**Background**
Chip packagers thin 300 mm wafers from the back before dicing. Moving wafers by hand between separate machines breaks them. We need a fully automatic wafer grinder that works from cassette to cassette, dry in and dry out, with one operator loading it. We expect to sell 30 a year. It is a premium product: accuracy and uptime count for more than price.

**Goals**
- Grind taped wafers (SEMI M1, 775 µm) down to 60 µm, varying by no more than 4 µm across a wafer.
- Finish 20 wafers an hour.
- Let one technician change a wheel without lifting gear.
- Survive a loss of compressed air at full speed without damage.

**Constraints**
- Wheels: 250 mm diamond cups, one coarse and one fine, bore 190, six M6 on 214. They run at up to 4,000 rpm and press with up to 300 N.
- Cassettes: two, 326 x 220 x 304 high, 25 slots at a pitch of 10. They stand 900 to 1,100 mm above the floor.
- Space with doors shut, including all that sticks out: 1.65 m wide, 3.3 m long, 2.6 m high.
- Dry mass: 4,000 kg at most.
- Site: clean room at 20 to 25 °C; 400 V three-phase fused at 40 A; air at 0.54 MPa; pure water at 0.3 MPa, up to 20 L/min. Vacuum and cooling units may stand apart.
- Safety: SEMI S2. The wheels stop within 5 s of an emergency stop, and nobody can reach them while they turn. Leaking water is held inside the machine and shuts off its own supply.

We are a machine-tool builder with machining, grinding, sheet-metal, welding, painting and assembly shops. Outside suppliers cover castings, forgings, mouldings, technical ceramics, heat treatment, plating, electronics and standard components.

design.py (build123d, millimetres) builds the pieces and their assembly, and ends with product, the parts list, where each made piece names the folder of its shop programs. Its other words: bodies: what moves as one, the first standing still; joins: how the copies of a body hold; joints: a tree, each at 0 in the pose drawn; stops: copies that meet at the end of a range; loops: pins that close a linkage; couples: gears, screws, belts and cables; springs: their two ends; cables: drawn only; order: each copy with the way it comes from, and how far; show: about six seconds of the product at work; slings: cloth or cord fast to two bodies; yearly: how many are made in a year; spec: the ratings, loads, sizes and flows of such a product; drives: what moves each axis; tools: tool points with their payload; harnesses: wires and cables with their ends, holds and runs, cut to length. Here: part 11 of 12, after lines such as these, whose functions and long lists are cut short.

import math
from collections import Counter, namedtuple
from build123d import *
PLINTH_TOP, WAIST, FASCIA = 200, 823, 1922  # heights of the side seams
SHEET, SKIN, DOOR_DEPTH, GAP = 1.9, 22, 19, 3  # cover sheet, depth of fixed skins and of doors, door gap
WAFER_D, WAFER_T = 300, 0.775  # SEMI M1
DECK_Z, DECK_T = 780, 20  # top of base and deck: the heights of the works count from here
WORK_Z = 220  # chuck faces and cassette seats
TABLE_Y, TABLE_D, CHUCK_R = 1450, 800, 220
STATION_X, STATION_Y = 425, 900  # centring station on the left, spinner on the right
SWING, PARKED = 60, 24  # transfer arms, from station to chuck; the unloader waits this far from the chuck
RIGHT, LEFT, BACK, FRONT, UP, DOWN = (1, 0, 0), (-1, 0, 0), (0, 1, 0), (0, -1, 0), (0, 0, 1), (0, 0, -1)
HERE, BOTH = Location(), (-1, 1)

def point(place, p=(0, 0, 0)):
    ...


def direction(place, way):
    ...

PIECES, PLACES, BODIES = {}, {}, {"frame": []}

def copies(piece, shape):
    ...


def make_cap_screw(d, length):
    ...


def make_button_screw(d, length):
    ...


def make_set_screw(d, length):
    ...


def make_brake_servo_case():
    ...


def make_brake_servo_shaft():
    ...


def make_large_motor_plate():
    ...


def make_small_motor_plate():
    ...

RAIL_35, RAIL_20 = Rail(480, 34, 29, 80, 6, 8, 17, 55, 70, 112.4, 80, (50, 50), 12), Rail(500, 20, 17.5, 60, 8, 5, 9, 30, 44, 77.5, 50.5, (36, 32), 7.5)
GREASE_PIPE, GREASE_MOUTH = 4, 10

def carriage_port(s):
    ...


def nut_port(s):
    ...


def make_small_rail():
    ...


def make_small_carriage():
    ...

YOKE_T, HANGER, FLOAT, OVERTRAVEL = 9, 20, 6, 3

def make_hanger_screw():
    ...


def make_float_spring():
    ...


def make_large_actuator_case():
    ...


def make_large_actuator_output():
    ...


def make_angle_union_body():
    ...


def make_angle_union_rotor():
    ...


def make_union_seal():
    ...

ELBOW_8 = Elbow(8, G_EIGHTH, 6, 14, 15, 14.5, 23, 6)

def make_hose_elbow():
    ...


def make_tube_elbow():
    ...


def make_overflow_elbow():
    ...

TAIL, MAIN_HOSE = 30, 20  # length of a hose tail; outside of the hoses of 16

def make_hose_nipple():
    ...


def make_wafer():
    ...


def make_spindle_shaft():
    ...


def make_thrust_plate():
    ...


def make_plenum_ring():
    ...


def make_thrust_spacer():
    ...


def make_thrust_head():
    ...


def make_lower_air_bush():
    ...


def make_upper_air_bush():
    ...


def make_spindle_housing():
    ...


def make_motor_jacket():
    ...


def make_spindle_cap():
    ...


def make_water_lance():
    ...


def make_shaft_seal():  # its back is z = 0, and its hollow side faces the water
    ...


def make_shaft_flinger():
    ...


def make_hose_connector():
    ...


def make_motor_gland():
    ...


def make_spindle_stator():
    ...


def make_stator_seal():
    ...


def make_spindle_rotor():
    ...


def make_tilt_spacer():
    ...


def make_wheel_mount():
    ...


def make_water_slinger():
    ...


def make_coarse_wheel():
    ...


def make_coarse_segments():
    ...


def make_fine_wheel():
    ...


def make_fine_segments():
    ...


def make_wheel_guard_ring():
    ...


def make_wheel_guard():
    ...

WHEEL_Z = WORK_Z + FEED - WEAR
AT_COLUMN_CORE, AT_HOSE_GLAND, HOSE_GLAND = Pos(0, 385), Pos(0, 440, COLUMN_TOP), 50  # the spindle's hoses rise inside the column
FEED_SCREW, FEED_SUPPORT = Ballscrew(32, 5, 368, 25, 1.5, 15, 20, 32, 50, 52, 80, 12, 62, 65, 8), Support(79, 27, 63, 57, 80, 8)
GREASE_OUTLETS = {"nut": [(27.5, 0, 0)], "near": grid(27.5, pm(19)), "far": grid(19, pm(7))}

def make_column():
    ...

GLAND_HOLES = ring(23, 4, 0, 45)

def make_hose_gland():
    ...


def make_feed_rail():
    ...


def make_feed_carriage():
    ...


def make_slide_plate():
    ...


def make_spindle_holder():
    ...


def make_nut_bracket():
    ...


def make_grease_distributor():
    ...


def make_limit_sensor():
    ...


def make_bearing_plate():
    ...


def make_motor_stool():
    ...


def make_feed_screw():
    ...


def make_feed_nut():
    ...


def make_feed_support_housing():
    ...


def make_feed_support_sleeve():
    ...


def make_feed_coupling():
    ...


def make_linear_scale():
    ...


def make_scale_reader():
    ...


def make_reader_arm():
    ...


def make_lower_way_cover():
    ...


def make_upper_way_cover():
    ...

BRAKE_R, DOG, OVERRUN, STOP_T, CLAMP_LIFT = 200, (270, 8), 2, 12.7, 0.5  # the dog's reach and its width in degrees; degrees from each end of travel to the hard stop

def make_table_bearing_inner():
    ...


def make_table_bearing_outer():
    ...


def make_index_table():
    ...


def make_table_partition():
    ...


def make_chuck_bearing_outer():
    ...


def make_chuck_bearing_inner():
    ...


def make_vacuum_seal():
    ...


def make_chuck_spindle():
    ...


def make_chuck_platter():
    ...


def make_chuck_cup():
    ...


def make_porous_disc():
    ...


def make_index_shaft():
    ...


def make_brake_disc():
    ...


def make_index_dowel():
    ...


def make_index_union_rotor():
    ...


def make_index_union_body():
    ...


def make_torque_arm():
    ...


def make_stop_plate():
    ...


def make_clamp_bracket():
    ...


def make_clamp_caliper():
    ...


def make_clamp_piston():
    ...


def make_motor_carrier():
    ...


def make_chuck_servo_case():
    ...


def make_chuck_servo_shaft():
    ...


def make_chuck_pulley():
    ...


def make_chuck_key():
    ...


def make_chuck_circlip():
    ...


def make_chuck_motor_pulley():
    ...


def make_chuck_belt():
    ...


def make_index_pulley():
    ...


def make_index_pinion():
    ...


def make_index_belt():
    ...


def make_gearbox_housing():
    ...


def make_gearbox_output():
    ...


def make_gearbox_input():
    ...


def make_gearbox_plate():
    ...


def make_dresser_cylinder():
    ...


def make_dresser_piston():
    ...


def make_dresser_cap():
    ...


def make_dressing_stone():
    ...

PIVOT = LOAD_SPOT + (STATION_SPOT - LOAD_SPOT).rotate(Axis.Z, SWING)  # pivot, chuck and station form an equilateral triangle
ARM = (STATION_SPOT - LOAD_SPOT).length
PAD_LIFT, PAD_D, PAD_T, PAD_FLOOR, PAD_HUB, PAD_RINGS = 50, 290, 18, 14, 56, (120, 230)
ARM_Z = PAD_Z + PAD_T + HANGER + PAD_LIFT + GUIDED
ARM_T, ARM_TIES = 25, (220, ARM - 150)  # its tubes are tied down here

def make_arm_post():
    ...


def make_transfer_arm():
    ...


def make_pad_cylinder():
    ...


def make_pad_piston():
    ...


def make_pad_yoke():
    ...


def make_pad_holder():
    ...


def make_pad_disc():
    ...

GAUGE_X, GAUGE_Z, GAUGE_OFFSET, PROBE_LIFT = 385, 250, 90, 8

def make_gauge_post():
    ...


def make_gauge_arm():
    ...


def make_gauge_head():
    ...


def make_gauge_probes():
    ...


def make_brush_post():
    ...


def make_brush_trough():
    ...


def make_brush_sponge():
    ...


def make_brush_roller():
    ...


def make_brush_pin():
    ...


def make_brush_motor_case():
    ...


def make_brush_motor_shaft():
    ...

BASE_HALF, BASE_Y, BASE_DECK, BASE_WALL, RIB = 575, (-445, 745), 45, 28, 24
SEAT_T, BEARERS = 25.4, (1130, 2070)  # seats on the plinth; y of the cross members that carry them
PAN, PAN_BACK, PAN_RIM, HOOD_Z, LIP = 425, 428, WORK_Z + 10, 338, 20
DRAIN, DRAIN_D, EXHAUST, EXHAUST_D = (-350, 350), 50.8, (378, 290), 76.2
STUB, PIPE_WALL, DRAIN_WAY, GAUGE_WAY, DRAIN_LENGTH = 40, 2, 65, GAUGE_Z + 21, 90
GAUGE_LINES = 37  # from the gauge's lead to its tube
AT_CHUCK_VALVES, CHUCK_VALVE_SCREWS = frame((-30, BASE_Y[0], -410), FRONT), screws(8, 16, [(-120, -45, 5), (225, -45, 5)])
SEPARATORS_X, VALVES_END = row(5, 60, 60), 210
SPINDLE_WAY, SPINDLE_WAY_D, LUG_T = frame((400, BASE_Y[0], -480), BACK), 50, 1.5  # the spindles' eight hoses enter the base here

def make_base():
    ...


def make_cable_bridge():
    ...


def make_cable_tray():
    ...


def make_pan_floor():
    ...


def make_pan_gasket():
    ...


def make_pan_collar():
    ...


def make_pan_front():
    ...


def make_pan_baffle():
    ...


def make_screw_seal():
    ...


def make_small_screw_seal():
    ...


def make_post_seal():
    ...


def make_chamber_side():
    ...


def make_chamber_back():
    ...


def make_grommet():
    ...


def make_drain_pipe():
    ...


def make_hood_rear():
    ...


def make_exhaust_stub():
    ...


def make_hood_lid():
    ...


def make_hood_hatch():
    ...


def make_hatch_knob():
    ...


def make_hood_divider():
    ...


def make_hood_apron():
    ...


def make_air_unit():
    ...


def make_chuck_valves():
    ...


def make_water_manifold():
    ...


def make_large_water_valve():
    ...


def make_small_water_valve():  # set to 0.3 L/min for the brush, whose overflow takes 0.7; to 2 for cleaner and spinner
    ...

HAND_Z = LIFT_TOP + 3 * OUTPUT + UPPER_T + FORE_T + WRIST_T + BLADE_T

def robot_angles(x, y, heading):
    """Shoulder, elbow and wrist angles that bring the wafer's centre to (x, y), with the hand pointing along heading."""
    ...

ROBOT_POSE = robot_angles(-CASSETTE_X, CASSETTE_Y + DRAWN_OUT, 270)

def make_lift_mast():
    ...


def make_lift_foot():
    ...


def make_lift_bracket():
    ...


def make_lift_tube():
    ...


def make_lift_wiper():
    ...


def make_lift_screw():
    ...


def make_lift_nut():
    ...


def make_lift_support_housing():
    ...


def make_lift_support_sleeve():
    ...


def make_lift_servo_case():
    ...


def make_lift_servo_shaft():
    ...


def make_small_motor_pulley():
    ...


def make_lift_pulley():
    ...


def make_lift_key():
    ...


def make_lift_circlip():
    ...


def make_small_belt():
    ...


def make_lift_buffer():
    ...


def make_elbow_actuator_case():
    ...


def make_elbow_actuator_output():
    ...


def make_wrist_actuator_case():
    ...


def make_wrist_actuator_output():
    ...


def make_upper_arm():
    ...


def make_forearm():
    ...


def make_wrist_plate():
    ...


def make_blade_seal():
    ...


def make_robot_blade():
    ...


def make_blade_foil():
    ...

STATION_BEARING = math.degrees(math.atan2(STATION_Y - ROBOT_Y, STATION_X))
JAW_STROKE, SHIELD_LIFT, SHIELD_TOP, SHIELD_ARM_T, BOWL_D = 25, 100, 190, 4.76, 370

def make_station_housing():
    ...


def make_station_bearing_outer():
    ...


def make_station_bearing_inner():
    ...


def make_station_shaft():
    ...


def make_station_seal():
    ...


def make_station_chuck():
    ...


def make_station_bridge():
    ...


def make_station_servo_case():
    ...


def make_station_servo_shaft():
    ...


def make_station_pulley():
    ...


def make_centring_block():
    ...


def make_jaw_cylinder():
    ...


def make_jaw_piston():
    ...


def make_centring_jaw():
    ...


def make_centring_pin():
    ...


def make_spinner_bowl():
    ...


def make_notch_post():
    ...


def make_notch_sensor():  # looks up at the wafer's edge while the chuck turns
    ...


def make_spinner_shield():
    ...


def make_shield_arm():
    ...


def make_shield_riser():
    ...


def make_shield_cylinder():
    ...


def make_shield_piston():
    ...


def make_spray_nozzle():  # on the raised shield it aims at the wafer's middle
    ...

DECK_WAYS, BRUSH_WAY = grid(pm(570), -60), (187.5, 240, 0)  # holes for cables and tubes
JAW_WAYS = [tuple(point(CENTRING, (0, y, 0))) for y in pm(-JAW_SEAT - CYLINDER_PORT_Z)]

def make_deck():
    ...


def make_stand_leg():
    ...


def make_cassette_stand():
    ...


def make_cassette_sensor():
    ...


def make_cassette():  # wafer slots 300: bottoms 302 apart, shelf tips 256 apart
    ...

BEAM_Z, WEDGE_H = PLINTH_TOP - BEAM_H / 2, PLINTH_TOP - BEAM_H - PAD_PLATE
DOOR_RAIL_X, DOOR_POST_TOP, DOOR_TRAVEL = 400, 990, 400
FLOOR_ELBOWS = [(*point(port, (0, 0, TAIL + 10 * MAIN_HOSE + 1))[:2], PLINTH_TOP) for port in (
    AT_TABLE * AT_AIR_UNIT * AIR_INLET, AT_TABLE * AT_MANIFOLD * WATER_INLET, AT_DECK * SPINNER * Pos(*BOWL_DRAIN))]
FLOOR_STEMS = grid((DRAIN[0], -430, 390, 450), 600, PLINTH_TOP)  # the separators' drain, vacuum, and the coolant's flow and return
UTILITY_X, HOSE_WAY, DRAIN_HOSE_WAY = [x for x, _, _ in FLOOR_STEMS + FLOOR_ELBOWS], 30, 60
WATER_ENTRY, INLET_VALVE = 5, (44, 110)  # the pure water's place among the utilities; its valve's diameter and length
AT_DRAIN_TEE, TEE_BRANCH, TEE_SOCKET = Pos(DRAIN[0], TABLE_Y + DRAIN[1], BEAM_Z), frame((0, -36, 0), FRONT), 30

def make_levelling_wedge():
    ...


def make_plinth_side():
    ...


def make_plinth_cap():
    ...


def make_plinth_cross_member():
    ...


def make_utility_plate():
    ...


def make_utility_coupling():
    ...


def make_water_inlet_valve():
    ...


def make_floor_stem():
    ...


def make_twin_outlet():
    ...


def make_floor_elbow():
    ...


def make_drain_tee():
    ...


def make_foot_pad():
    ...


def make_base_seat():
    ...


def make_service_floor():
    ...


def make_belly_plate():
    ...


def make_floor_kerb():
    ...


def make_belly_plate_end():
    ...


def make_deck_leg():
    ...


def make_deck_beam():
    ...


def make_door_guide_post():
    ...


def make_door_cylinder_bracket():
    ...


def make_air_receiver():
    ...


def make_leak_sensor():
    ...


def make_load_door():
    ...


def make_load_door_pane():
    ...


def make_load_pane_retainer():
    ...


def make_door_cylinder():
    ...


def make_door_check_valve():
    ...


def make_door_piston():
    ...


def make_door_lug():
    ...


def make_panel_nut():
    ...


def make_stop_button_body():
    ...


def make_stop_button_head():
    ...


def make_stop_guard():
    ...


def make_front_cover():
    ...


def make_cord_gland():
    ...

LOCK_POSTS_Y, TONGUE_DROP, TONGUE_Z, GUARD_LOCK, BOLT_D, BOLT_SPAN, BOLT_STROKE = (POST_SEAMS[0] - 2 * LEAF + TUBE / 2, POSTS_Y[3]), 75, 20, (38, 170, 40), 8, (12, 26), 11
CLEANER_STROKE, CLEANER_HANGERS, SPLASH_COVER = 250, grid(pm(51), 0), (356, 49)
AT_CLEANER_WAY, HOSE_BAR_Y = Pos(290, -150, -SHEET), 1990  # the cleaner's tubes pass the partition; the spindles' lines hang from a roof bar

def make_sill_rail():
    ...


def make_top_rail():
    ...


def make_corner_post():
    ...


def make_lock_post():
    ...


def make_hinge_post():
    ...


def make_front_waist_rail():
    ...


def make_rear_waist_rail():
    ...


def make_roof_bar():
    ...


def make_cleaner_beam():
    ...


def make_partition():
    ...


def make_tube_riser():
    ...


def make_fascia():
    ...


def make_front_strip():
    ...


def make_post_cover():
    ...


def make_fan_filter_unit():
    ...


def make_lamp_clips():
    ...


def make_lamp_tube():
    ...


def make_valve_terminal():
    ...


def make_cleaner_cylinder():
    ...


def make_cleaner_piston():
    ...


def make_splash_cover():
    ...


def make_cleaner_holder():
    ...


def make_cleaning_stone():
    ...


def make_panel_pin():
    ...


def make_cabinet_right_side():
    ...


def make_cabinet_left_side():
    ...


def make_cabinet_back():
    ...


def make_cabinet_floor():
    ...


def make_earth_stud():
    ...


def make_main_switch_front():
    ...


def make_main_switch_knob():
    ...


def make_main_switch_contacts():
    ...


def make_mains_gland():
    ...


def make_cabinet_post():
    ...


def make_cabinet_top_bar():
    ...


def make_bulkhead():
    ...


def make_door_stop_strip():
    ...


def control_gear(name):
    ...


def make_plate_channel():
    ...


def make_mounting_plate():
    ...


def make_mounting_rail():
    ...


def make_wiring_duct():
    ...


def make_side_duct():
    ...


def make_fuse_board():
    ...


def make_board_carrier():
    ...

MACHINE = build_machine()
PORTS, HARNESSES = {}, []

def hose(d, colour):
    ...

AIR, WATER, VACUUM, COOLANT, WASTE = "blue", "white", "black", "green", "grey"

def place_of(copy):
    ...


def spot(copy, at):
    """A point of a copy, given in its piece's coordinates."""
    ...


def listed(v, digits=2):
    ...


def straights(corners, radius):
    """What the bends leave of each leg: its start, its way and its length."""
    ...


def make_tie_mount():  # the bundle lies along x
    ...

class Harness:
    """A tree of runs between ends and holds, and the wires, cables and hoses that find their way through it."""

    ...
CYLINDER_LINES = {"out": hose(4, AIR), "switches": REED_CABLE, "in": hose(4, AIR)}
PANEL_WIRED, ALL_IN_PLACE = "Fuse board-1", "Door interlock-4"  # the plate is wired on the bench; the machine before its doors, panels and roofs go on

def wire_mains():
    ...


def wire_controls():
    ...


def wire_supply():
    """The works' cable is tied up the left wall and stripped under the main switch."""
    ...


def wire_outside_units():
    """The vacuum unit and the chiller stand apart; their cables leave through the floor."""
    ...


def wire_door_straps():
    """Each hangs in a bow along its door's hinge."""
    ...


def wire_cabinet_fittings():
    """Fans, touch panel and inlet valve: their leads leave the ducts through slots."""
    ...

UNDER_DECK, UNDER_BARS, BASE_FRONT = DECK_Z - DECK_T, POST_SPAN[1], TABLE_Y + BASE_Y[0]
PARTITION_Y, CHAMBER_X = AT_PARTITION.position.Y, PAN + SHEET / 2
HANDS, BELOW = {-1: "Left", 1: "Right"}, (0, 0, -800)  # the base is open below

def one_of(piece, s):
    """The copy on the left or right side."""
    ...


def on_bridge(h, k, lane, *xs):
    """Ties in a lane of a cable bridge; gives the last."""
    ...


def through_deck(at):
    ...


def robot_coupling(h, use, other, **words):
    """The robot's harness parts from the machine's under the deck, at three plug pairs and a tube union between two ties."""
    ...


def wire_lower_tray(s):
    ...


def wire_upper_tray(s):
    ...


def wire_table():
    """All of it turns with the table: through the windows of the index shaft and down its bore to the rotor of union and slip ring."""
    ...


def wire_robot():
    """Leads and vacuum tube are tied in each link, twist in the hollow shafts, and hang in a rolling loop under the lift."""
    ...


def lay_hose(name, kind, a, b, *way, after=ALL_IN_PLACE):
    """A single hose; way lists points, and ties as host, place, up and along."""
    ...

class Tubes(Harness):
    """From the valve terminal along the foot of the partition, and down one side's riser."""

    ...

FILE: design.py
def pipe_arm(h, s, name):
    """Up the post, through the actuator's hollow shaft and along the arm; the pad's tube rolls in a bow round the arm's tip."""
    arm = one_of("Transfer arm", s)
    along = direction(place_of(arm), RIGHT)
    wall = h.clip("Base-1", (s * (BASE_HALF - BASE_WALL), TABLE_Y - 30, 600), (-s, 0, 0), UP, [(-90 * s, 0, 0), BELOW])
    h.run(h.riser[0], (s * 595, 1260, 440), (s * 540, 1370, 470), wall)
    root = h.clip(arm, spot(arm, (45, 0, ARM_T)), UP, along)
    h.run(wall, *[(s * PIVOT.X, TABLE_Y + PIVOT.Y, DECK_Z + z) for z in (-BASE_DECK, 20, ARM_Z - 80, ARM_Z - 20, ARM_Z + 5, ARM_Z + ARM_T)], root, cover=None)
    last = h.run(root, *[h.tie(arm, spot(arm, (x, 0, ARM_T)), UP, along) for x in ARM_TIES])
    for use in CYLINDER_LINES:
        port = h.end(one_of("Pad cylinder", s), use, fitted_in_place=use == "switches")
        h.valve(f"{name} lift", use, h.run(last, spot(arm, (ARM - 70, 30, ARM_T + 8)), h.ahead(port, 24) + Vector(0, 0, 24), port))
    tip, pad = h.clip(arm, spot(arm, (ARM + 44, 0, ARM_T)), UP, along), h.end(f"Tube elbow-{(s + 5) // 2}")
    h.run(last, tip, spot(arm, (ARM + 125, -30, -45)), pad)
    gauge = h.end(one_of("Gauge head", s), "air", after=one_of("Gauge head", s))
    ties = [h.clip(one_of("Chamber side", s), (s * CHAMBER_X, y, 960), (s, 0, 0), BACK) for y in (1450, 1290)]
    grommet = [(s * (PAN + x), h.nodes[gauge].at.Y - GAUGE_LINES, DECK_Z + GAUGE_WAY - z) for x, z in ((-22, 0), (0, 0), (12, 0), (36, 35))]
    h.run(gauge, h.beside(gauge, 0, -20, 22), h.beside(gauge, 6 * s, -38, 2), *grommet, *ties, (s * 540, 1200, 975), h.riser[3])
    h.valve(f"{name} gauge".replace("unloader", "coarse").replace("loader", "fine"), "out", gauge)
    return wall, pad


def pipe_left():
    h = Tubes(-1)
    _, pad = pipe_arm(h, -1, "loader")
    h.valve("loader vacuum", "out", pad, hose(6, VACUUM))
    clamp = on_bridge(h, 1, 0, -300)
    h.valve("clamp", "out", h.run(clamp, h.end("Clamp caliper-1", "air")), hose(6, AIR))
    h.valve("clamp", "switches", h.run(clamp, h.end("Clamp caliper-1", "switch")))
    wall = h.run(h.corner, (-570, BASE_FRONT - 22, 595), h.clip("Base-1", (-450, BASE_FRONT, 610), FRONT, RIGHT))
    tray = [h.clip("Cable tray-3", (-BASE_HALF, y, 330), RIGHT, BACK) for y in (760, 500, 230)]
    h.run(h.corner, (-595, 930, 520), (-550, 850, 420), (-560, 795, 390), *tray)
    sources = h.run(wall, (-265, 975, 638), h.end("Air unit-1", "terminal")), h.run(h.corner, (-590, 940, 520), (-480, 900, 340), (-445, 760, 235), h.end("Twin outlet-2", "B"))
    for use, colour, source in zip(("air", "vacuum"), (AIR, VACUUM), sources):
        h.cable(hose(10, colour), source, h.run(h.foot[1], h.end("Valve terminal-1", use)))
    pilot = h.end("Door check valve-1", "pilot")
    h.valve("door", "out", h.run(tray[-1], h.end("Door check valve-1", "air")), hose(6, AIR))
    h.valve("door", "in", h.run(tray[-1], (-552, 140, 380), h.beside(pilot, -22, 22, -8), pilot))
    h.valve("station", "out", h.run(h.corner, (-575, BASE_FRONT - 35, 625), h.end("Angle union body-4")), hose(10, VACUUM))
    deck = h.run(h.corner, h.clip("Deck-1", (-590, 880, UNDER_DECK), DOWN, BACK))
    h.valve("robot", "out", h.run(deck, (-520, 715, 735), robot_coupling(h, "vacuum", "Robot")), hose(3, VACUUM))
    for k, (name, start, way) in enumerate((("rear jaw", wall, []), ("front jaw", deck, [(-560, 800, 720), (-500, 800, 680)])), 1):
        fork = h.hold(through_deck(JAW_WAYS[k - 1])[1], UP)
        h.run(start, *way, fork)
        h.cylinder(name, f"Jaw cylinder-{k}", fork)


def pipe_right():
    h = Tubes(1)
    wall, pad = pipe_arm(h, 1, "unloader")
    separator = h.end("Chuck valves-1", "inlet 4")
    h.run(wall, (490, 1345, 430), on_bridge(h, 1, 1, 200, 400))
    h.run(on_bridge(h, 1, 1, 200), (110, 1270, 400), h.ahead(separator, 60), separator)
    h.cable(hose(6, VACUUM), separator, pad)
    union, switches = on_bridge(h, 1, 0, 200), h.end("Index union body-1", "switches")
    for k in (1, 2):
        for use in ("out", "in"):
            h.valve(f"dresser {k}", use, h.run(union, h.end("Index union body-1", f"dresser {k} {use}")))
        h.valve(f"dresser {k}", "switches", h.run(union, switches))
    side = h.run(h.corner, h.clip("Deck-1", (595, 860, UNDER_DECK), DOWN, BACK))
    over, under = through_deck(DECK_WAYS[1])
    deck = h.clip("Deck-1", (over[0] - 60, over[1] - 10, DECK_Z), UP, RIGHT)
    h.run(side, (590, 660, 700), under, over, deck)
    h.cylinder("shield", "Shield cylinder-1", deck)
    riser = h.clip("Shield cylinder-1", spot("Shield cylinder-1", (-41.5, 0, 100)), RIGHT, UP)
    h.run(deck, h.beside(riser, 5, -35, -70), riser)
    nozzles = [h.end(f"Spray nozzle-{k}", after="Spray nozzle-2") for k in (1, 2)]
    for nozzle in nozzles:  # each stands in a bow, which rolls as the shield rises
        h.run(riser, h.beside(riser, 0, -10, 130), (h.beside(riser, 0, -20, 190) + h.ahead(nozzle, 120)) / 2, h.ahead(nozzle, 60), nozzle)
    h.valve("nozzle", "out", nozzles[1], hose(6, AIR))
    cleaner, rinse = (h.end(f"Small water valve-{k}", "tube") for k in (1, 2))
    for valve, z, bend, tie in ((cleaner, 540, (565, BASE_FRONT - 20, 555), h.corner), (rinse, 590, (578, BASE_FRONT - 35, 665), side)):
        h.run(valve, h.beside(valve, 45, -45, 8), h.clip("Base-1", (470, BASE_FRONT, z), FRONT, RIGHT), bend, tie)
    h.cable(hose(6, WATER), rinse, nozzles[0])
    back = PARTITION_Y + SHEET
    x, _, z = spot("Hose grommet-1", (0, 0, 0))
    behind = h.clip("Partition-1", (x - 90, back, 1560), BACK, RIGHT)
    h.run(h.foot[1], (x - 45, PARTITION_Y - 45, z - 60), (x, PARTITION_Y - 15, z), (x, back + 15, z), (x - 5, back + 45, z + 60), behind)
    for use in CYLINDER_LINES:
        port = h.end("Cleaner cylinder-1", use)
        h.valve("cleaner", use, h.run(behind, h.ahead(port, 25) + Vector(28, 0, 0), port))
    bow, stone = h.clip("Partition-1", (-40, back, 1480), BACK, RIGHT), h.end("Tube elbow-4")
    h.run(h.foot[-1], (x + 55, PARTITION_Y - 48, z - 50), (x + 10, PARTITION_Y - 15, z - 8), (x + 10, back + 15, z - 8), (x - 25, back + 42, z - 10), h.clip("Partition-1", (x - 110, back, 1480), BACK, RIGHT),
          h.beside(bow, 155, 28), h.beside(bow, 65, 28), bow)
    h.run(bow, h.beside(bow, -110, 0, -5), h.beside(bow, -200, -4, -88), h.ahead(stone, 130), stone)  # the bow unrolls as the stone comes down
    h.cable(hose(6, WATER), cleaner, stone)

def pipe_spindles():
    """Eight hoses enter the base together, cross its drip tray on stand-offs, rise inside the columns, and hang in bows from a roof bar."""
    h = Harness("Spindle hoses", ALL_IN_PLACE)
    x, z, tray = SPINDLE_WAY.position.X, DECK_Z + SPINDLE_WAY.position.Z, PLINTH_TOP + SHEET
    entry = h.hold((x, BASE_FRONT - 70, z), BACK)
    inside = h.run(entry, (x, BASE_FRONT + 15, z), (x, BASE_FRONT + 60, z), h.clip("Belly plate-1", (250, 1300, tray), UP, BACK))
    for k, outlet in enumerate("AB", 1):
        column = f"Column-{k}"
        x, y, _ = spot(column, AT_COLUMN_CORE.position)
        rear = h.clip("Base-1", (x, TABLE_Y + 470 + RIB / 2, 560), BACK, UP, [(0, 50, 0), BELOW])
        fork = h.hold(spot(column, (0, 420, 680)), UP)
        h.run(inside, h.clip("Belly plate-1", (x, 1700, tray), UP, BACK), (x, 1920, 360), rear, (x, y, DECK_Z - BASE_DECK), (x, y, DECK_Z + 40), (x, y + 10, DECK_Z + 540), fork)
        lines = ((AIR, ("Air receiver-1", outlet), f"Hose elbow-{3 * k - 2}", [(370, 760, 320)]), (WATER, (f"Large water valve-{k}", "tube"), f"Hose connector-{k}", [(200, 790, 440), (300, 770, 330)]),
                 (COOLANT, ("Twin outlet-3", outlet), f"Hose elbow-{3 * k - 1}", []), (COOLANT, ("Twin outlet-4", outlet), f"Hose elbow-{3 * k}", []))
        for (u, v, _), (colour, source, load, points) in zip(GLAND_HOLES, lines):
            source, load, tie = h.end(*source), h.end(load), h.clip("Roof bar-5", (x + math.copysign(105 - 1.5 * v, u), HOSE_BAR_Y, UNDER_BARS), DOWN, BACK)
            h.run(source, *points, entry)
            h.run(fork, h.hold(spot(f"Hose gland-{k}", (u, v, 27)), UP, by=f"Hose gland-{k}"), tie)
            at = h.nodes[load].at
            h.run(tie, (at.X, at.Y + 45, UNDER_BARS - 90), load, slack=20)
            h.cable(hose(10, colour), source, load)


def pipe_services():
    lay_hose("Receiver air", hose(10, AIR), ("Air unit-1", "receiver"), ("Air receiver-1", "inlet"), *[("Base-1", (x, BASE_FRONT, 600), FRONT, RIGHT) for x in (20, 200)], (275, 800, 560))
    valves = "Chuck valves-1"
    lay_hose("Release air", hose(10, AIR), ("Air unit-1", "chucks"), (valves, "air"))
    lay_hose("Backflush water", hose(10, WATER), ("Large water valve-3", "tube"), (valves, "water"), (20, 890, 480), (-60, 900, 560), (-110, 965, 500))
    lay_hose("Chuck valves vacuum", hose(10, VACUUM), ("Twin outlet-2", "A"), (valves, "vacuum"), (-370, 860, 300))
    lay_hose("Separator drain", hose(10, WASTE), ("Twin outlet-1", "B"), (valves, "drain"), (-345, 920, 290))
    lay_hose("Filter drain", hose(10, WASTE), ("Twin outlet-1", "A"), ("Air unit-1", "drain"), (-300, 870, 250))
    lay_hose("Spinner vacuum", hose(10, VACUUM), ("Angle union body-5",), (valves, "spinner"), ("Base-1", (320, BASE_FRONT, 540), FRONT, UP), (312, 952, 440))
    for k in (1, 2, 3):
        x = SEPARATORS_X[k - 1] + AT_CHUCK_VALVES.position.X
        lay_hose(f"Chuck {k} line", hose(10, VACUUM), ("Index union body-1", f"chuck {k}"), (valves, f"inlet {k}"), (x, BASE_FRONT + 50, DECK_Z + AT_CHUCK_VALVES.position.Z))
    over, under = through_deck(BRUSH_WAY)
    lay_hose("Brush water", hose(6, WATER), ("Small water valve-3", "tube"), ("Tube elbow-1",), (over[0] - 15, over[1], 540), under, over, (over[0] - 30, over[1] + 5, 950))
    lay_hose("Brush overflow", hose(ELBOW_8.tube, WATER), ("Overflow elbow-1",), ("Grommet-5",))
    inlets = [("Drain tee-1",), *[(f"Utility coupling-{k}",) for k in range(1, len(UTILITY_X) - 1)]]
    inlets.insert(WATER_ENTRY, ("Water inlet valve-1", "hose"))
    bends = [f"Floor {kind}-{k + 1}" for kind, points in (("stem", FLOOR_STEMS), ("elbow", FLOOR_ELBOWS)) for k in range(len(points))]
    mains = {"Separator waste": WASTE, "Vacuum": VACUUM, "Coolant flow": COOLANT, "Coolant return": COOLANT, "Air": AIR, "Pure water": WATER, "Rinse waste": WASTE}
    for (name, colour), inlet, bend in zip(mains.items(), inlets, bends):  # straight through the plinth's cross members, which carry them
        x = place_of(bend).position.X
        tied = [(x, BEARERS[1], BEAM_Z), ("Belly plate-1", (x, sum(BEARERS) / 2, PLINTH_TOP), DOWN, BACK), (x, BEARERS[0], BEAM_Z)] if colour in (VACUUM, COOLANT) else []  # the longest are tied up between them
        lay_hose(f"{name} main", hose(MAIN_HOSE, colour), inlet, (bend, "below"), *tied, after="Drain tee-1")
    for k, (name, served) in enumerate(zip(list(mains)[-3:], (("Air unit-1", "inlet"), ("Hose nipple-1",), ("Hose nipple-2",))), 1):
        lay_hose(f"{name} riser", hose(MAIN_HOSE, mains[name]), (f"Floor elbow-{k}", "above"), served)
    HARNESSES[-1].nodes["Hose nipple-2"].words["after"] = "Hose nipple-2"  # clipped on under the bowl while the deck is on the bench


PIPES = []


def lay_pipe(d, finish, *corners):
    corners = [corners[0], *[b for a, b in zip(corners, corners[1:]) if (b - a).length > 0.5]]
    PIPES.append({"d": d, "finish": finish, "through": [["frame", listed(at + way * along), listed(way, 4)] for at, way, length in straights(corners, 3 * d) for along in (0, length)[:1 + (length > 0.5)]]})
    return PIPES[-1]


def pipe_grease(k, s, slide):
    """Five steel pipes lie behind the slide, between its upper and lower carriages."""
    def outlets(use):
        return sorted((spot(f"Grease distributor-{k}", at) for at in GREASE_OUTLETS[use]), key=lambda at: at.Z)
    nut, turn = (spot(f"Feed nut-{k}", point(nut_port(FEED_SCREW), (0, 0, GREASE_MOUTH + z))) for z in (0, 3 * GREASE_PIPE + 0.5))
    start = outlets("nut")[0]
    ways = [(start, Vector(turn.X + 40 * s, start.Y, start.Z), turn, nut)]
    for use, side in (("near", s), ("far", -s)):
        for n, start in enumerate(outlets(use)):
            mouth = spot(f"Feed carriage-{4 * k - 2 + side + n}", point(carriage_port(RAIL_35), (0, 0, GREASE_MOUTH)))
            jog = [Vector(mouth.X + 50 * s, start.Y, start.Z), Vector(mouth.X + 25 * s, mouth.Y, start.Z)] if use == "far" else [start]
            ways.append((start, *jog, Vector(mouth.X, jog[-1].Y, start.Z), mouth))
    for way in ways:
        for station in lay_pipe(GREASE_PIPE, "zinc steel", *way)["through"]:
            station[0] = slide


def pipe_drains():
    lay_pipe(DRAIN_D, "dark grey plastic", spot("Drain pipe-3", (0, 0, -DRAIN_LENGTH)), spot("Drain pipe-2", (0, 0, 0)))
    lay_pipe(DRAIN_D, "dark grey plastic", spot("Drain tee-1", (0, TEE_SOCKET, 0)), spot("Drain pipe-1", (0, 0, -DRAIN_LENGTH)))
    lay_pipe(EXHAUST_D, "dark grey plastic", spot("Exhaust stub-1", (0, 0, STUB)), spot("Exhaust stub-2", (0, 0, 0)))


for section in (wire_mains, wire_controls, wire_supply, wire_outside_units, wire_door_straps, wire_cabinet_fittings, wire_table, wire_robot, pipe_left, pipe_right, pipe_spindles, pipe_services, pipe_drains):
    section()
for hand, head in zip(BOTH, ("fine", "coarse")):
    wire_lower_tray(hand)
    wire_upper_tray(hand)
    pipe_grease((3 - hand) // 2, hand, f"{head} feed")
WIRING = [harness.product() for harness in HARNESSES]


# ============================================================ at work
def robot_to(x, y, heading):
    return {joint: round(now - drawn, 2) for joint, now, drawn in zip(("shoulder", "elbow", "wrist"), robot_angles(x, y, heading), ROBOT_POSE)}


def flow(medium, bar, clear, piece, inlet, outlet):
    return {"of": medium, "bar": bar, "bore": clear, "in": point(PLACES[piece][0], inlet), "out": point(PLACES[piece][0], outlet)}


def both(joint, value, kinds=("coarse", "fine")):
    return {joint.format(kind): value for kind in kinds}


BAYS, TO_CENTRING = ("front", "rear"), robot_to(-STATION_X, STATION_Y, 180 - STATION_BEARING)
TO_WAFER = WORK_Z + WAFER_T - WHEEL_Z
PADS, PAD_TOUCH, STONE_TOUCH = ("loader", "unloader"), PAD_LIFT - OVERTRAVEL - WAFER_T, CLEANER_STROKE - OVERTRAVEL
ROBOT_LOW = WORK_Z + 10 - HAND_Z
SHOW = [
    {"move": both("right {} bolt", BOLT_STROKE, BAYS), "seconds": 0.1},
    {"move": {**both("right {} fold", 175, BAYS), "load door": DOOR_TRAVEL, "index clamp": 2 * CLAMP_LIFT, "clamp float": -CLAMP_LIFT, "chuck cleaner": STONE_TOUCH}, "seconds": 0.5},
    {"move": {**both("right {} door", 65, BAYS), **both("{} feed", TO_WAFER + 15), **both("{} gauge", PROBE_LIFT), "robot lift": ROBOT_LOW,
              "chuck cleaner": CLEANER_STROKE, "stone float": OVERTRAVEL, "chuck 1": 360}, "seconds": 0.6},
    {"move": {**both("{} feed", TO_WAFER + 5), **both("{} spindle", 360), "chuck cleaner": 0, "stone float": 0}, "seconds": 0.4},
    {"move": {**both("{} feed", TO_WAFER + 1), **both("{} spindle", 720), "unloader swing": PARKED - SWING}, "seconds": 0.3, "steady": True},
    {"move": {**both("{} feed", TO_WAFER), **both("{} spindle", 1800), **both("chuck {}", 360, (2, 3)), **TO_CENTRING, "spinner shield": SHIELD_LIFT, "spinner": 1080}, "seconds": 1.1, "steady": True},
    {"move": {**both("{} feed", 0), **both("{} gauge", 0), **dict.fromkeys((*TO_CENTRING, "spinner shield", "index clamp", "clamp float"), 0)}, "seconds": 0.6},
    {"move": {"index": 120, **both("centring jaw {}", -JAW_STROKE, (1, 2)), "aligner": 180, "robot lift": 140}, "seconds": 0.8},
    {"move": {"unloader swing": -SWING, **both("centring jaw {}", 0, (1, 2)), "robot lift": ROBOT_LOW}, "seconds": 0.4},
    {"move": both("{} lift", PAD_TOUCH, PADS), "seconds": 0.3},
    {"move": {**both("{} lift", PAD_LIFT, PADS), "loader float": OVERTRAVEL, "unloader float": OVERTRAVEL + WAFER_T}, "seconds": 0.1},
    {"move": {**both("{} lift", 0, PADS), **both("{} float", 0, PADS)}, "seconds": 0.3},
    {"move": {"unloader swing": 0, "loader swing": SWING, "brush": 720}, "seconds": 0.7},
    {"move": both("{} lift", PAD_TOUCH, PADS), "seconds": 0.3},
]

if __name__ == "__main__":
    assembly = Compound(children=[
        *copies("Plinth cross member", make_plinth_cross_member()),  # Plinth cross member
        *copies("Plinth side", make_plinth_side()),  # Plinth side
        *copies("Plinth cap", make_plinth_cap()),  # Plinth cap
        *copies("Foot pad", make_foot_pad()),  # Foot pad
        *copies("Panel pin", make_panel_pin()),  # Panel pin
        *copies("Base seat", make_base_seat()),  # Base seat
        *copies("Utility plate", make_utility_plate()),  # Utility plate
        *copies("Drain pipe", make_drain_pipe()),  # Drain pipe
        *copies("Service floor", make_service_floor()),  # Service floor
        *copies("Belly plate", make_belly_plate()),  # Belly plate
        *copies("Belly plate end", make_belly_plate_end()),  # Belly plate end
        *copies("Floor kerb", make_floor_kerb()),  # Floor kerb
        *copies("Deck leg", make_deck_leg()),  # Deck leg
        *copies("Deck beam", make_deck_beam()),  # Deck beam
        *copies("Door guide post", make_door_guide_post()),  # Door guide post
        *copies("Door cylinder bracket", make_door_cylinder_bracket()),  # Door cylinder bracket
        *copies("Utility coupling", make_utility_coupling()),  # Utility coupling
        *copies("Water inlet valve", make_water_inlet_valve()),  # Water inlet valve
        *copies("Floor elbow", make_floor_elbow()),  # Floor elbow
        *copies("Floor stem", make_floor_stem()),  # Floor stem
        *copies("Twin outlet", make_twin_outlet()),  # Twin outlet
        *copies("Drain tee", make_drain_tee()),  # Drain tee
        *copies("Levelling wedge", make_levelling_wedge()),  # Levelling wedge
        *copies("Cap screw M12x35", make_cap_screw(12, 35)),  # Cap screw M12x35
        *copies("Base", make_base()),  # Base
        *copies("Pan floor", make_pan_floor()),  # Pan floor
        *copies("Pan collar", make_pan_collar()),  # Pan collar
        *copies("Chamber side", make_chamber_side()),  # Chamber side
        *copies("Chamber back", make_chamber_back()),  # Chamber back
        *copies("Pan baffle", make_pan_baffle()),  # Pan baffle
        *copies("Pan front", make_pan_front()),  # Pan front
        *copies("Pan gasket", make_pan_gasket()),  # Pan gasket
        *copies("Screw seal", make_screw_seal()),  # Screw seal
        *copies("Cap screw M6x16", make_cap_screw(6, 16)),  # Cap screw M6x16
        *copies("Grommet", make_grommet()),  # Grommet
        *copies("Table bearing inner", make_table_bearing_inner()),  # Table bearing inner
        *copies("Table bearing outer", make_table_bearing_outer()),  # Table bearing outer
        *copies("Cap screw M12x75", make_cap_screw(12, 75)),  # Cap screw M12x75
        *copies("Index table", make_index_table()),  # Index table
        *copies("Index shaft", make_index_shaft()),  # Index shaft
        *copies("Cap screw M8x30", make_cap_screw(8, 30)),  # Cap screw M8x30
        *copies("Motor carrier", make_motor_carrier()),  # Motor carrier
        *copies("Chuck bearing outer", make_chuck_bearing_outer()),  # Chuck bearing outer
        *copies("Chuck bearing inner", make_chuck_bearing_inner()),  # Chuck bearing inner
        *copies("Cap screw M6x45", make_cap_screw(6, 45)),  # Cap screw M6x45
        *copies("Chuck spindle", make_chuck_spindle()),  # Chuck spindle
        *copies("Vacuum seal", make_vacuum_seal()),  # Vacuum seal
        *copies("Chuck platter", make_chuck_platter()),  # Chuck platter
        *copies("Cap screw M6x35", make_cap_screw(6, 35)),  # Cap screw M6x35
        *copies("Chuck key", make_chuck_key()),  # Chuck key
        *copies("Chuck pulley", make_chuck_pulley()),  # Chuck pulley
        *copies("Chuck circlip", make_chuck_circlip()),  # Chuck circlip
        *copies("Set screw M4x6", make_set_screw(4, 6)),  # Set screw M4x6
        *copies("Chuck servo case", make_chuck_servo_case()),  # Chuck servo case
        *copies("Chuck servo shaft", make_chuck_servo_shaft()),  # Chuck servo shaft
        *copies("Large motor plate", make_large_motor_plate()),  # Large motor plate
        *copies("Cap screw M6x14", make_cap_screw(6, 14)),  # Cap screw M6x14
        *copies("Chuck motor pulley", make_chuck_motor_pulley()),  # Chuck motor pulley
        *copies("Cap screw M8x16", make_cap_screw(8, 16)),  # Cap screw M8x16
        *copies("Chuck belt", make_chuck_belt()),  # Chuck belt
        *copies("Angle union body", make_angle_union_body()),  # Angle union body
        *copies("Angle union rotor", make_angle_union_rotor()),  # Angle union rotor
        *copies("Union seal", make_union_seal()),  # Union seal
        *copies("Hanger screw", make_hanger_screw()),  # Hanger screw
        *copies("Index dowel", make_index_dowel()),  # Index dowel
        *copies("Brake disc", make_brake_disc()),  # Brake disc
        *copies("Index pulley", make_index_pulley()),  # Index pulley
        *copies("Cap screw M6x65", make_cap_screw(6, 65)),  # Cap screw M6x65
        *copies("Table partition", make_table_partition()),  # Table partition
        *copies("Cap screw M5x12", make_cap_screw(5, 12)),  # Cap screw M5x12
        *copies("Chuck cup", make_chuck_cup()),  # Chuck cup
        *copies("Porous disc", make_porous_disc()),  # Porous disc
        *copies("Cap screw M5x20", make_cap_screw(5, 20)),  # Cap screw M5x20
        *copies("Wafer", make_wafer()),  # Wafer
        *copies("Dresser cylinder", make_dresser_cylinder()),  # Dresser cylinder
        *copies("Dresser piston", make_dresser_piston()),  # Dresser piston
        *copies("Cap screw M5x16", make_cap_screw(5, 16)),  # Cap screw M5x16
        *copies("Dresser cap", make_dresser_cap()),  # Dresser cap
        *copies("Dressing stone", make_dressing_stone()),  # Dressing stone
        *copies("Button screw M5x12", make_button_screw(5, 12)),  # Button screw M5x12
        *copies("Stop plate", make_stop_plate()),  # Stop plate
        *copies("Clamp bracket", make_clamp_bracket()),  # Clamp bracket
        *copies("Clamp caliper", make_clamp_caliper()),  # Clamp caliper
        *copies("Clamp piston", make_clamp_piston()),  # Clamp piston
        *copies("Cap screw M10x30", make_cap_screw(10, 30)),  # Cap screw M10x30
        *copies("Gearbox plate", make_gearbox_plate()),  # Gearbox plate
        *copies("Gearbox housing", make_gearbox_housing()),  # Gearbox housing
        *copies("Gearbox output", make_gearbox_output()),  # Gearbox output
        *copies("Gearbox input", make_gearbox_input()),  # Gearbox input
        *copies("Cap screw M6x25", make_cap_screw(6, 25)),  # Cap screw M6x25
        *copies("Brake servo case", make_brake_servo_case()),  # Brake servo case
        *copies("Brake servo shaft", make_brake_servo_shaft()),  # Brake servo shaft
        *copies("Index pinion", make_index_pinion()),  # Index pinion
        *copies("Index belt", make_index_belt()),  # Index belt
        *copies("Index union body", make_index_union_body()),  # Index union body
        *copies("Index union rotor", make_index_union_rotor()),  # Index union rotor
        *copies("Torque arm", make_torque_arm()),  # Torque arm
        *copies("Post seal", make_post_seal()),  # Post seal
        *copies("Gauge post", make_gauge_post()),  # Gauge post
        *copies("Gauge arm", make_gauge_arm()),  # Gauge arm
        *copies("Gauge head", make_gauge_head()),  # Gauge head
        *copies("Gauge probes", make_gauge_probes()),  # Gauge probes
        *copies("Cap screw M5x55", make_cap_screw(5, 55)),  # Cap screw M5x55
        *copies("Hood rear", make_hood_rear()),  # Hood rear
        *copies("Exhaust stub", make_exhaust_stub()),  # Exhaust stub
        *copies("Hood lid", make_hood_lid()),  # Hood lid
        *copies("Hood apron", make_hood_apron()),  # Hood apron
        *copies("Hood divider", make_hood_divider()),  # Hood divider
        *copies("Button screw M4x10", make_button_screw(4, 10)),  # Button screw M4x10
        *copies("Column", make_column()),  # Column
        *copies("Hose gland", make_hose_gland()),  # Hose gland
        *copies("Feed rail", make_feed_rail()),  # Feed rail
        *copies("Feed carriage", make_feed_carriage()),  # Feed carriage
        *copies("Cap screw M16x25", make_cap_screw(16, 25)),  # Cap screw M16x25
        *copies("Limit sensor", make_limit_sensor()),  # Limit sensor
        *copies("Nut bracket", make_nut_bracket()),  # Nut bracket
        *copies("Slide plate", make_slide_plate()),  # Slide plate
        *copies("Feed screw", make_feed_screw()),  # Feed screw
        *copies("Feed nut", make_feed_nut()),  # Feed nut
        *copies("Grease distributor", make_grease_distributor()),  # Grease distributor
        *copies("Bearing plate", make_bearing_plate()),  # Bearing plate
        *copies("Cap screw M8x50", make_cap_screw(8, 50)),  # Cap screw M8x50
        *copies("Feed support housing", make_feed_support_housing()),  # Feed support housing
        *copies("Feed support sleeve", make_feed_support_sleeve()),  # Feed support sleeve
        *copies("Feed coupling", make_feed_coupling()),  # Feed coupling
        *copies("Motor stool", make_motor_stool()),  # Motor stool
        *copies("Linear scale", make_linear_scale()),  # Linear scale
        *copies("Scale reader", make_scale_reader()),  # Scale reader
        *copies("Cap screw M4x35", make_cap_screw(4, 35)),  # Cap screw M4x35
        *copies("Reader arm", make_reader_arm()),  # Reader arm
        *copies("Cap screw M5x35", make_cap_screw(5, 35)),  # Cap screw M5x35
        *copies("Cap screw M4x20", make_cap_screw(4, 20)),  # Cap screw M4x20
        *copies("Spindle housing", make_spindle_housing()),  # Spindle housing
        *copies("Set screw M6x8", make_set_screw(6, 8)),  # Set screw M6x8
        *copies("Tilt spacer", make_tilt_spacer()),  # Tilt spacer
        *copies("Spindle holder", make_spindle_holder()),  # Spindle holder
        *copies("Cap screw M12x50", make_cap_screw(12, 50)),  # Cap screw M12x50
        *copies("Thrust head", make_thrust_head()),  # Thrust head
        *copies("Upper air bush", make_upper_air_bush()),  # Upper air bush
        *copies("Lower air bush", make_lower_air_bush()),  # Lower air bush
        *copies("Spindle shaft", make_spindle_shaft()),  # Spindle shaft
        *copies("Thrust spacer", make_thrust_spacer()),  # Thrust spacer
        *copies("Thrust plate", make_thrust_plate()),  # Thrust plate
        *copies("Plenum ring", make_plenum_ring()),  # Plenum ring
        *copies("Cap screw M8x70", make_cap_screw(8, 70)),  # Cap screw M8x70
        *copies("Motor jacket", make_motor_jacket()),  # Motor jacket
        *copies("Spindle stator", make_spindle_stator()),  # Spindle stator
        *copies("Spindle rotor", make_spindle_rotor()),  # Spindle rotor
        *copies("Stator seal", make_stator_seal()),  # Stator seal
        *copies("Spindle cap", make_spindle_cap()),  # Spindle cap
        *copies("Cap screw M8x200", make_cap_screw(8, 200)),  # Cap screw M8x200
        *copies("Motor gland", make_motor_gland()),  # Motor gland
        *copies("Shaft flinger", make_shaft_flinger()),  # Shaft flinger
        *copies("Shaft seal", make_shaft_seal()),  # Shaft seal
        *copies("Water lance", make_water_lance()),  # Water lance
        *copies("Hose connector", make_hose_connector()),  # Hose connector
        *copies("Hose elbow", make_hose_elbow()),  # Hose elbow
        *copies("Wheel guard ring", make_wheel_guard_ring()),  # Wheel guard ring
        *copies("Wheel guard", make_wheel_guard()),  # Wheel guard
        *copies("Wheel mount", make_wheel_mount()),  # Wheel mount
        *copies("Water slinger", make_water_slinger()),  # Water slinger
        *copies("Coarse wheel", make_coarse_wheel()),  # Coarse wheel
        *copies("Coarse segments", make_coarse_segments()),  # Coarse segments
        *copies("Cap screw M16x70", make_cap_screw(16, 70)),  # Cap screw M16x70
        *copies("Lower way cover", make_lower_way_cover()),  # Lower way cover
        *copies("Upper way cover", make_upper_way_cover()),  # Upper way cover
        *copies("Fine wheel", make_fine_wheel()),  # Fine wheel
        *copies("Fine segments", make_fine_segments()),  # Fine segments
        *copies("Air unit", make_air_unit()),  # Air unit
        *copies("Chuck valves", make_chuck_valves()),  # Chuck valves
        *copies("Water manifold", make_water_manifold()),  # Water manifold
        *copies("Hose nipple", make_hose_nipple()),  # Hose nipple
        *copies("Large water valve", make_large_water_valve()),  # Large water valve
        *copies("Small water valve", make_small_water_valve()),  # Small water valve
        *copies("Cap screw M16x60", make_cap_screw(16, 60)),  # Cap screw M16x60
        *copies("Air receiver", make_air_receiver()),  # Air receiver
        *copies("Leak sensor", make_leak_sensor()),  # Leak sensor
        *copies("Deck", make_deck()),  # Deck
        *copies("Station housing", make_station_housing()),  # Station housing
        *copies("Station bearing outer", make_station_bearing_outer()),  # Station bearing outer
        *copies("Station bearing inner", make_station_bearing_inner()),  # Station bearing inner
        *copies("Station shaft", make_station_shaft()),  # Station shaft
        *copies("Station pulley", make_station_pulley()),  # Station pulley
        *copies("Station bridge", make_station_bridge()),  # Station bridge
        *copies("Station servo case", make_station_servo_case()),  # Station servo case
        *copies("Station servo shaft", make_station_servo_shaft()),  # Station servo shaft
        *copies("Small motor plate", make_small_motor_plate()),  # Small motor plate
        *copies("Small motor pulley", make_small_motor_pulley()),  # Small motor pulley
        *copies("Small belt", make_small_belt()),  # Small belt
        *copies("Centring block", make_centring_block()),  # Centring block
        *copies("Station seal", make_station_seal()),  # Station seal
        *copies("Station chuck", make_station_chuck()),  # Station chuck
        *copies("Jaw cylinder", make_jaw_cylinder()),  # Jaw cylinder
        *copies("Jaw piston", make_jaw_piston()),  # Jaw piston
        *copies("Centring jaw", make_centring_jaw()),  # Centring jaw
        *copies("Centring pin", make_centring_pin()),  # Centring pin
        *copies("Notch post", make_notch_post()),  # Notch post
        *copies("Notch sensor", make_notch_sensor()),  # Notch sensor
        *copies("Spinner bowl", make_spinner_bowl()),  # Spinner bowl
        *copies("Small screw seal", make_small_screw_seal()),  # Small screw seal
        *copies("Shield riser", make_shield_riser()),  # Shield riser
        *copies("Shield cylinder", make_shield_cylinder()),  # Shield cylinder
        *copies("Shield piston", make_shield_piston()),  # Shield piston
        *copies("Spinner shield", make_spinner_shield()),  # Spinner shield
        *copies("Shield arm", make_shield_arm()),  # Shield arm
        *copies("Spray nozzle", make_spray_nozzle()),  # Spray nozzle
        *copies("Stand leg", make_stand_leg()),  # Stand leg
        *copies("Cassette stand", make_cassette_stand()),  # Cassette stand
        *copies("Cassette sensor", make_cassette_sensor()),  # Cassette sensor
        *copies("Lift mast", make_lift_mast()),  # Lift mast
        *copies("Small rail", make_small_rail()),  # Small rail
        *copies("Small carriage", make_small_carriage()),  # Small carriage
        *copies("Lift bracket", make_lift_bracket()),  # Lift bracket
        *copies("Lift screw", make_lift_screw()),  # Lift screw
        *copies("Lift nut", make_lift_nut()),  # Lift nut
        *copies("Lift tube", make_lift_tube()),  # Lift tube
        *copies("Lift support housing", make_lift_support_housing()),  # Lift support housing
        *copies("Lift support sleeve", make_lift_support_sleeve()),  # Lift support sleeve
        *copies("Lift foot", make_lift_foot()),  # Lift foot
        *copies("Lift buffer", make_lift_buffer()),  # Lift buffer
        *copies("Lift servo case", make_lift_servo_case()),  # Lift servo case
        *copies("Lift servo shaft", make_lift_servo_shaft()),  # Lift servo shaft
        *copies("Lift key", make_lift_key()),  # Lift key
        *copies("Lift pulley", make_lift_pulley()),  # Lift pulley
        *copies("Lift circlip", make_lift_circlip()),  # Lift circlip
        *copies("Lift wiper", make_lift_wiper()),  # Lift wiper
        *copies("Large actuator case", make_large_actuator_case()),  # Large actuator case
        *copies("Large actuator output", make_large_actuator_output()),  # Large actuator output
        *copies("Upper arm", make_upper_arm()),  # Upper arm
        *copies("Elbow actuator case", make_elbow_actuator_case()),  # Elbow actuator case
        *copies("Elbow actuator output", make_elbow_actuator_output()),  # Elbow actuator output
        *copies("Forearm", make_forearm()),  # Forearm
        *copies("Wrist actuator case", make_wrist_actuator_case()),  # Wrist actuator case
        *copies("Wrist actuator output", make_wrist_actuator_output()),  # Wrist actuator output
        *copies("Cap screw M3x12", make_cap_screw(3, 12)),  # Cap screw M3x12
        *copies("Wrist plate", make_wrist_plate()),  # Wrist plate
        *copies("Blade seal", make_blade_seal()),  # Blade seal
        *copies("Robot blade", make_robot_blade()),  # Robot blade
        *copies("Blade foil", make_blade_foil()),  # Blade foil
        *copies("Brush post", make_brush_post()),  # Brush post
        *copies("Brush trough", make_brush_trough()),  # Brush trough
        *copies("Tube elbow", make_tube_elbow()),  # Tube elbow
        *copies("Overflow elbow", make_overflow_elbow()),  # Overflow elbow
        *copies("Brush roller", make_brush_roller()),  # Brush roller

        *copies("Brush sponge", make_brush_sponge()),  # Brush sponge
        *copies("Brush pin", make_brush_pin()),  # Brush pin
        *copies("Brush motor case", make_brush_motor_case()),  # Brush motor case
        *copies("Brush motor shaft", make_brush_motor_shaft()),  # Brush motor shaft
        *copies("Arm post", make_arm_post()),  # Arm post
        *copies("Transfer arm", make_transfer_arm()),  # Transfer arm
        *copies("Pad cylinder", make_pad_cylinder()),  # Pad cylinder
        *copies("Pad piston", make_pad_piston()),  # Pad piston
        *copies("Pad yoke", make_pad_yoke()),  # Pad yoke
        *copies("Float spring", make_float_spring()),  # Float spring
        *copies("Pad holder", make_pad_holder()),  # Pad holder
        *copies("Pad disc", make_pad_disc()),  # Pad disc
        *copies("Hood hatch", make_hood_hatch()),  # Hood hatch
        *copies("Hatch knob", make_hatch_knob()),  # Hatch knob
        *copies("Cassette", make_cassette()),  # Cassette
        *copies("Sill rail", make_sill_rail()),  # Sill rail
        *copies("Corner post", make_corner_post()),  # Corner post
        *copies("Hinge post", make_hinge_post()),  # Hinge post
        *copies("Front waist rail", make_front_waist_rail()),  # Front waist rail
        *copies("Rear waist rail", make_rear_waist_rail()),  # Rear waist rail
        *copies("Lock post", make_lock_post()),  # Lock post
        *copies("Top rail", make_top_rail()),  # Top rail
        *copies("Fascia", make_fascia()),  # Fascia
        *copies("Front strip", make_front_strip()),  # Front strip
        *copies("Post cover", make_post_cover()),  # Post cover
        *copies("Tube riser", make_tube_riser()),  # Tube riser
        *copies("Roof bar", make_roof_bar()),  # Roof bar
        *copies("Cleaner beam", make_cleaner_beam()),  # Cleaner beam
        *copies("Partition", make_partition()),  # Partition
        *copies("Lamp clips", make_lamp_clips()),  # Lamp clips
        *copies("Lamp tube", make_lamp_tube()),  # Lamp tube
        *copies("Valve terminal", make_valve_terminal()),  # Valve terminal
        *copies("Fan filter unit", make_fan_filter_unit()),  # Fan filter unit
        *copies("Cable tray", make_cable_tray()),  # Cable tray
        *copies("Cleaner cylinder", make_cleaner_cylinder()),  # Cleaner cylinder
        *copies("Cleaner piston", make_cleaner_piston()),  # Cleaner piston
        *copies("Splash cover", make_splash_cover()),  # Splash cover
        *copies("Cleaner holder", make_cleaner_holder()),  # Cleaner holder
        *copies("Cleaning stone", make_cleaning_stone()),  # Cleaning stone
        *copies("Cabinet floor", make_cabinet_floor()),  # Cabinet floor
        *copies("Earth stud", make_earth_stud()),  # Earth stud
        *copies("Cabinet post", make_cabinet_post()),  # Cabinet post
        *copies("Bulkhead", make_bulkhead()),  # Bulkhead
        *copies("Plate channel", make_plate_channel()),  # Plate channel
        *copies("Cabinet top bar", make_cabinet_top_bar()),  # Cabinet top bar
        *copies("Cabinet back", make_cabinet_back()),  # Cabinet back
        *copies("Door stop strip", make_door_stop_strip()),  # Door stop strip
        *copies("Cabinet right side", make_cabinet_right_side()),  # Cabinet right side
        *copies("Cabinet left side", make_cabinet_left_side()),  # Cabinet left side
        *copies("Cable bridge", make_cable_bridge()),  # Cable bridge
        *copies("Side duct", make_side_duct()),  # Side duct
        *copies("Tie mount", make_tie_mount()),  # Tie mount
        *copies("Mounting plate", make_mounting_plate()),  # Mounting plate
        *copies("Mounting rail", make_mounting_rail()),  # Mounting rail
        *copies("Wiring duct", make_wiring_duct()),  # Wiring duct
        *copies("Main breaker", control_gear("Main breaker")),  # Main breaker
        *copies("Servo drive", control_gear("Servo drive")),  # Servo drive
        *copies("Small servo drive", control_gear("Small servo drive")),  # Small servo drive
        *copies("Spindle inverter", control_gear("Spindle inverter")),  # Spindle inverter
        *copies("Braking resistor", control_gear("Braking resistor")),  # Braking resistor
        *copies("Supply terminals", control_gear("Supply terminals")),  # Supply terminals
        *copies("Line filter", control_gear("Line filter")),  # Line filter
        *copies("Computer", control_gear("Computer")),  # Computer
        *copies("Feeder breaker", control_gear("Feeder breaker")),  # Feeder breaker
        *copies("Circuit breaker", control_gear("Circuit breaker")),  # Circuit breaker
        *copies("Pump breaker", control_gear("Pump breaker")),  # Pump breaker
        *copies("Contactor", control_gear("Contactor")),  # Contactor
        *copies("Handler contactor", control_gear("Handler contactor")),  # Handler contactor
        *copies("Power supply", control_gear("Power supply")),  # Power supply
        *copies("Controller", control_gear("Controller")),  # Controller
        *copies("Input output module", control_gear("Input output module")),  # Input output module
        *copies("Safety relay", control_gear("Safety relay")),  # Safety relay
        *copies("Standstill monitor", control_gear("Standstill monitor")),  # Standstill monitor
        *copies("Gauge amplifier", control_gear("Gauge amplifier")),  # Gauge amplifier
        *copies("Actuator driver", control_gear("Actuator driver")),  # Actuator driver
        *copies("Branch breaker", control_gear("Branch breaker")),  # Branch breaker
        *copies("Terminal row", control_gear("Terminal row")),  # Terminal row
        *copies("Board carrier", make_board_carrier()),  # Board carrier
        *copies("Fuse board", make_fuse_board()),  # Fuse board
        *copies("Stop guard", make_stop_guard()),  # Stop guard
        *copies("Stop button body", make_stop_button_body()),  # Stop button body
        *copies("Stop button head", make_stop_button_head()),  # Stop button head
        *copies("Panel nut", make_panel_nut()),  # Panel nut
        *copies("Cord gland", make_cord_gland()),  # Cord gland
        *copies("Main switch front", make_main_switch_front()),  # Main switch front
        *copies("Main switch knob", make_main_switch_knob()),  # Main switch knob
        *copies("Main switch contacts", make_main_switch_contacts()),  # Main switch contacts
        *copies("Mains gland", make_mains_gland()),  # Mains gland
        *copies("Door cylinder", make_door_cylinder()),  # Door cylinder
        *copies("Door piston", make_door_piston()),  # Door piston
        *copies("Door check valve", make_door_check_valve()),  # Door check valve
        *copies("Door lug", make_door_lug()),  # Door lug
        *copies("Load door", make_load_door()),  # Load door
        *copies("Load door pane", make_load_door_pane()),  # Load door pane
        *copies("Load pane retainer", make_load_pane_retainer()),  # Load pane retainer
        *copies("Button screw M4x20", make_button_screw(4, 20)),  # Button screw M4x20
        *copies("Front cover", make_front_cover()),  # Front cover
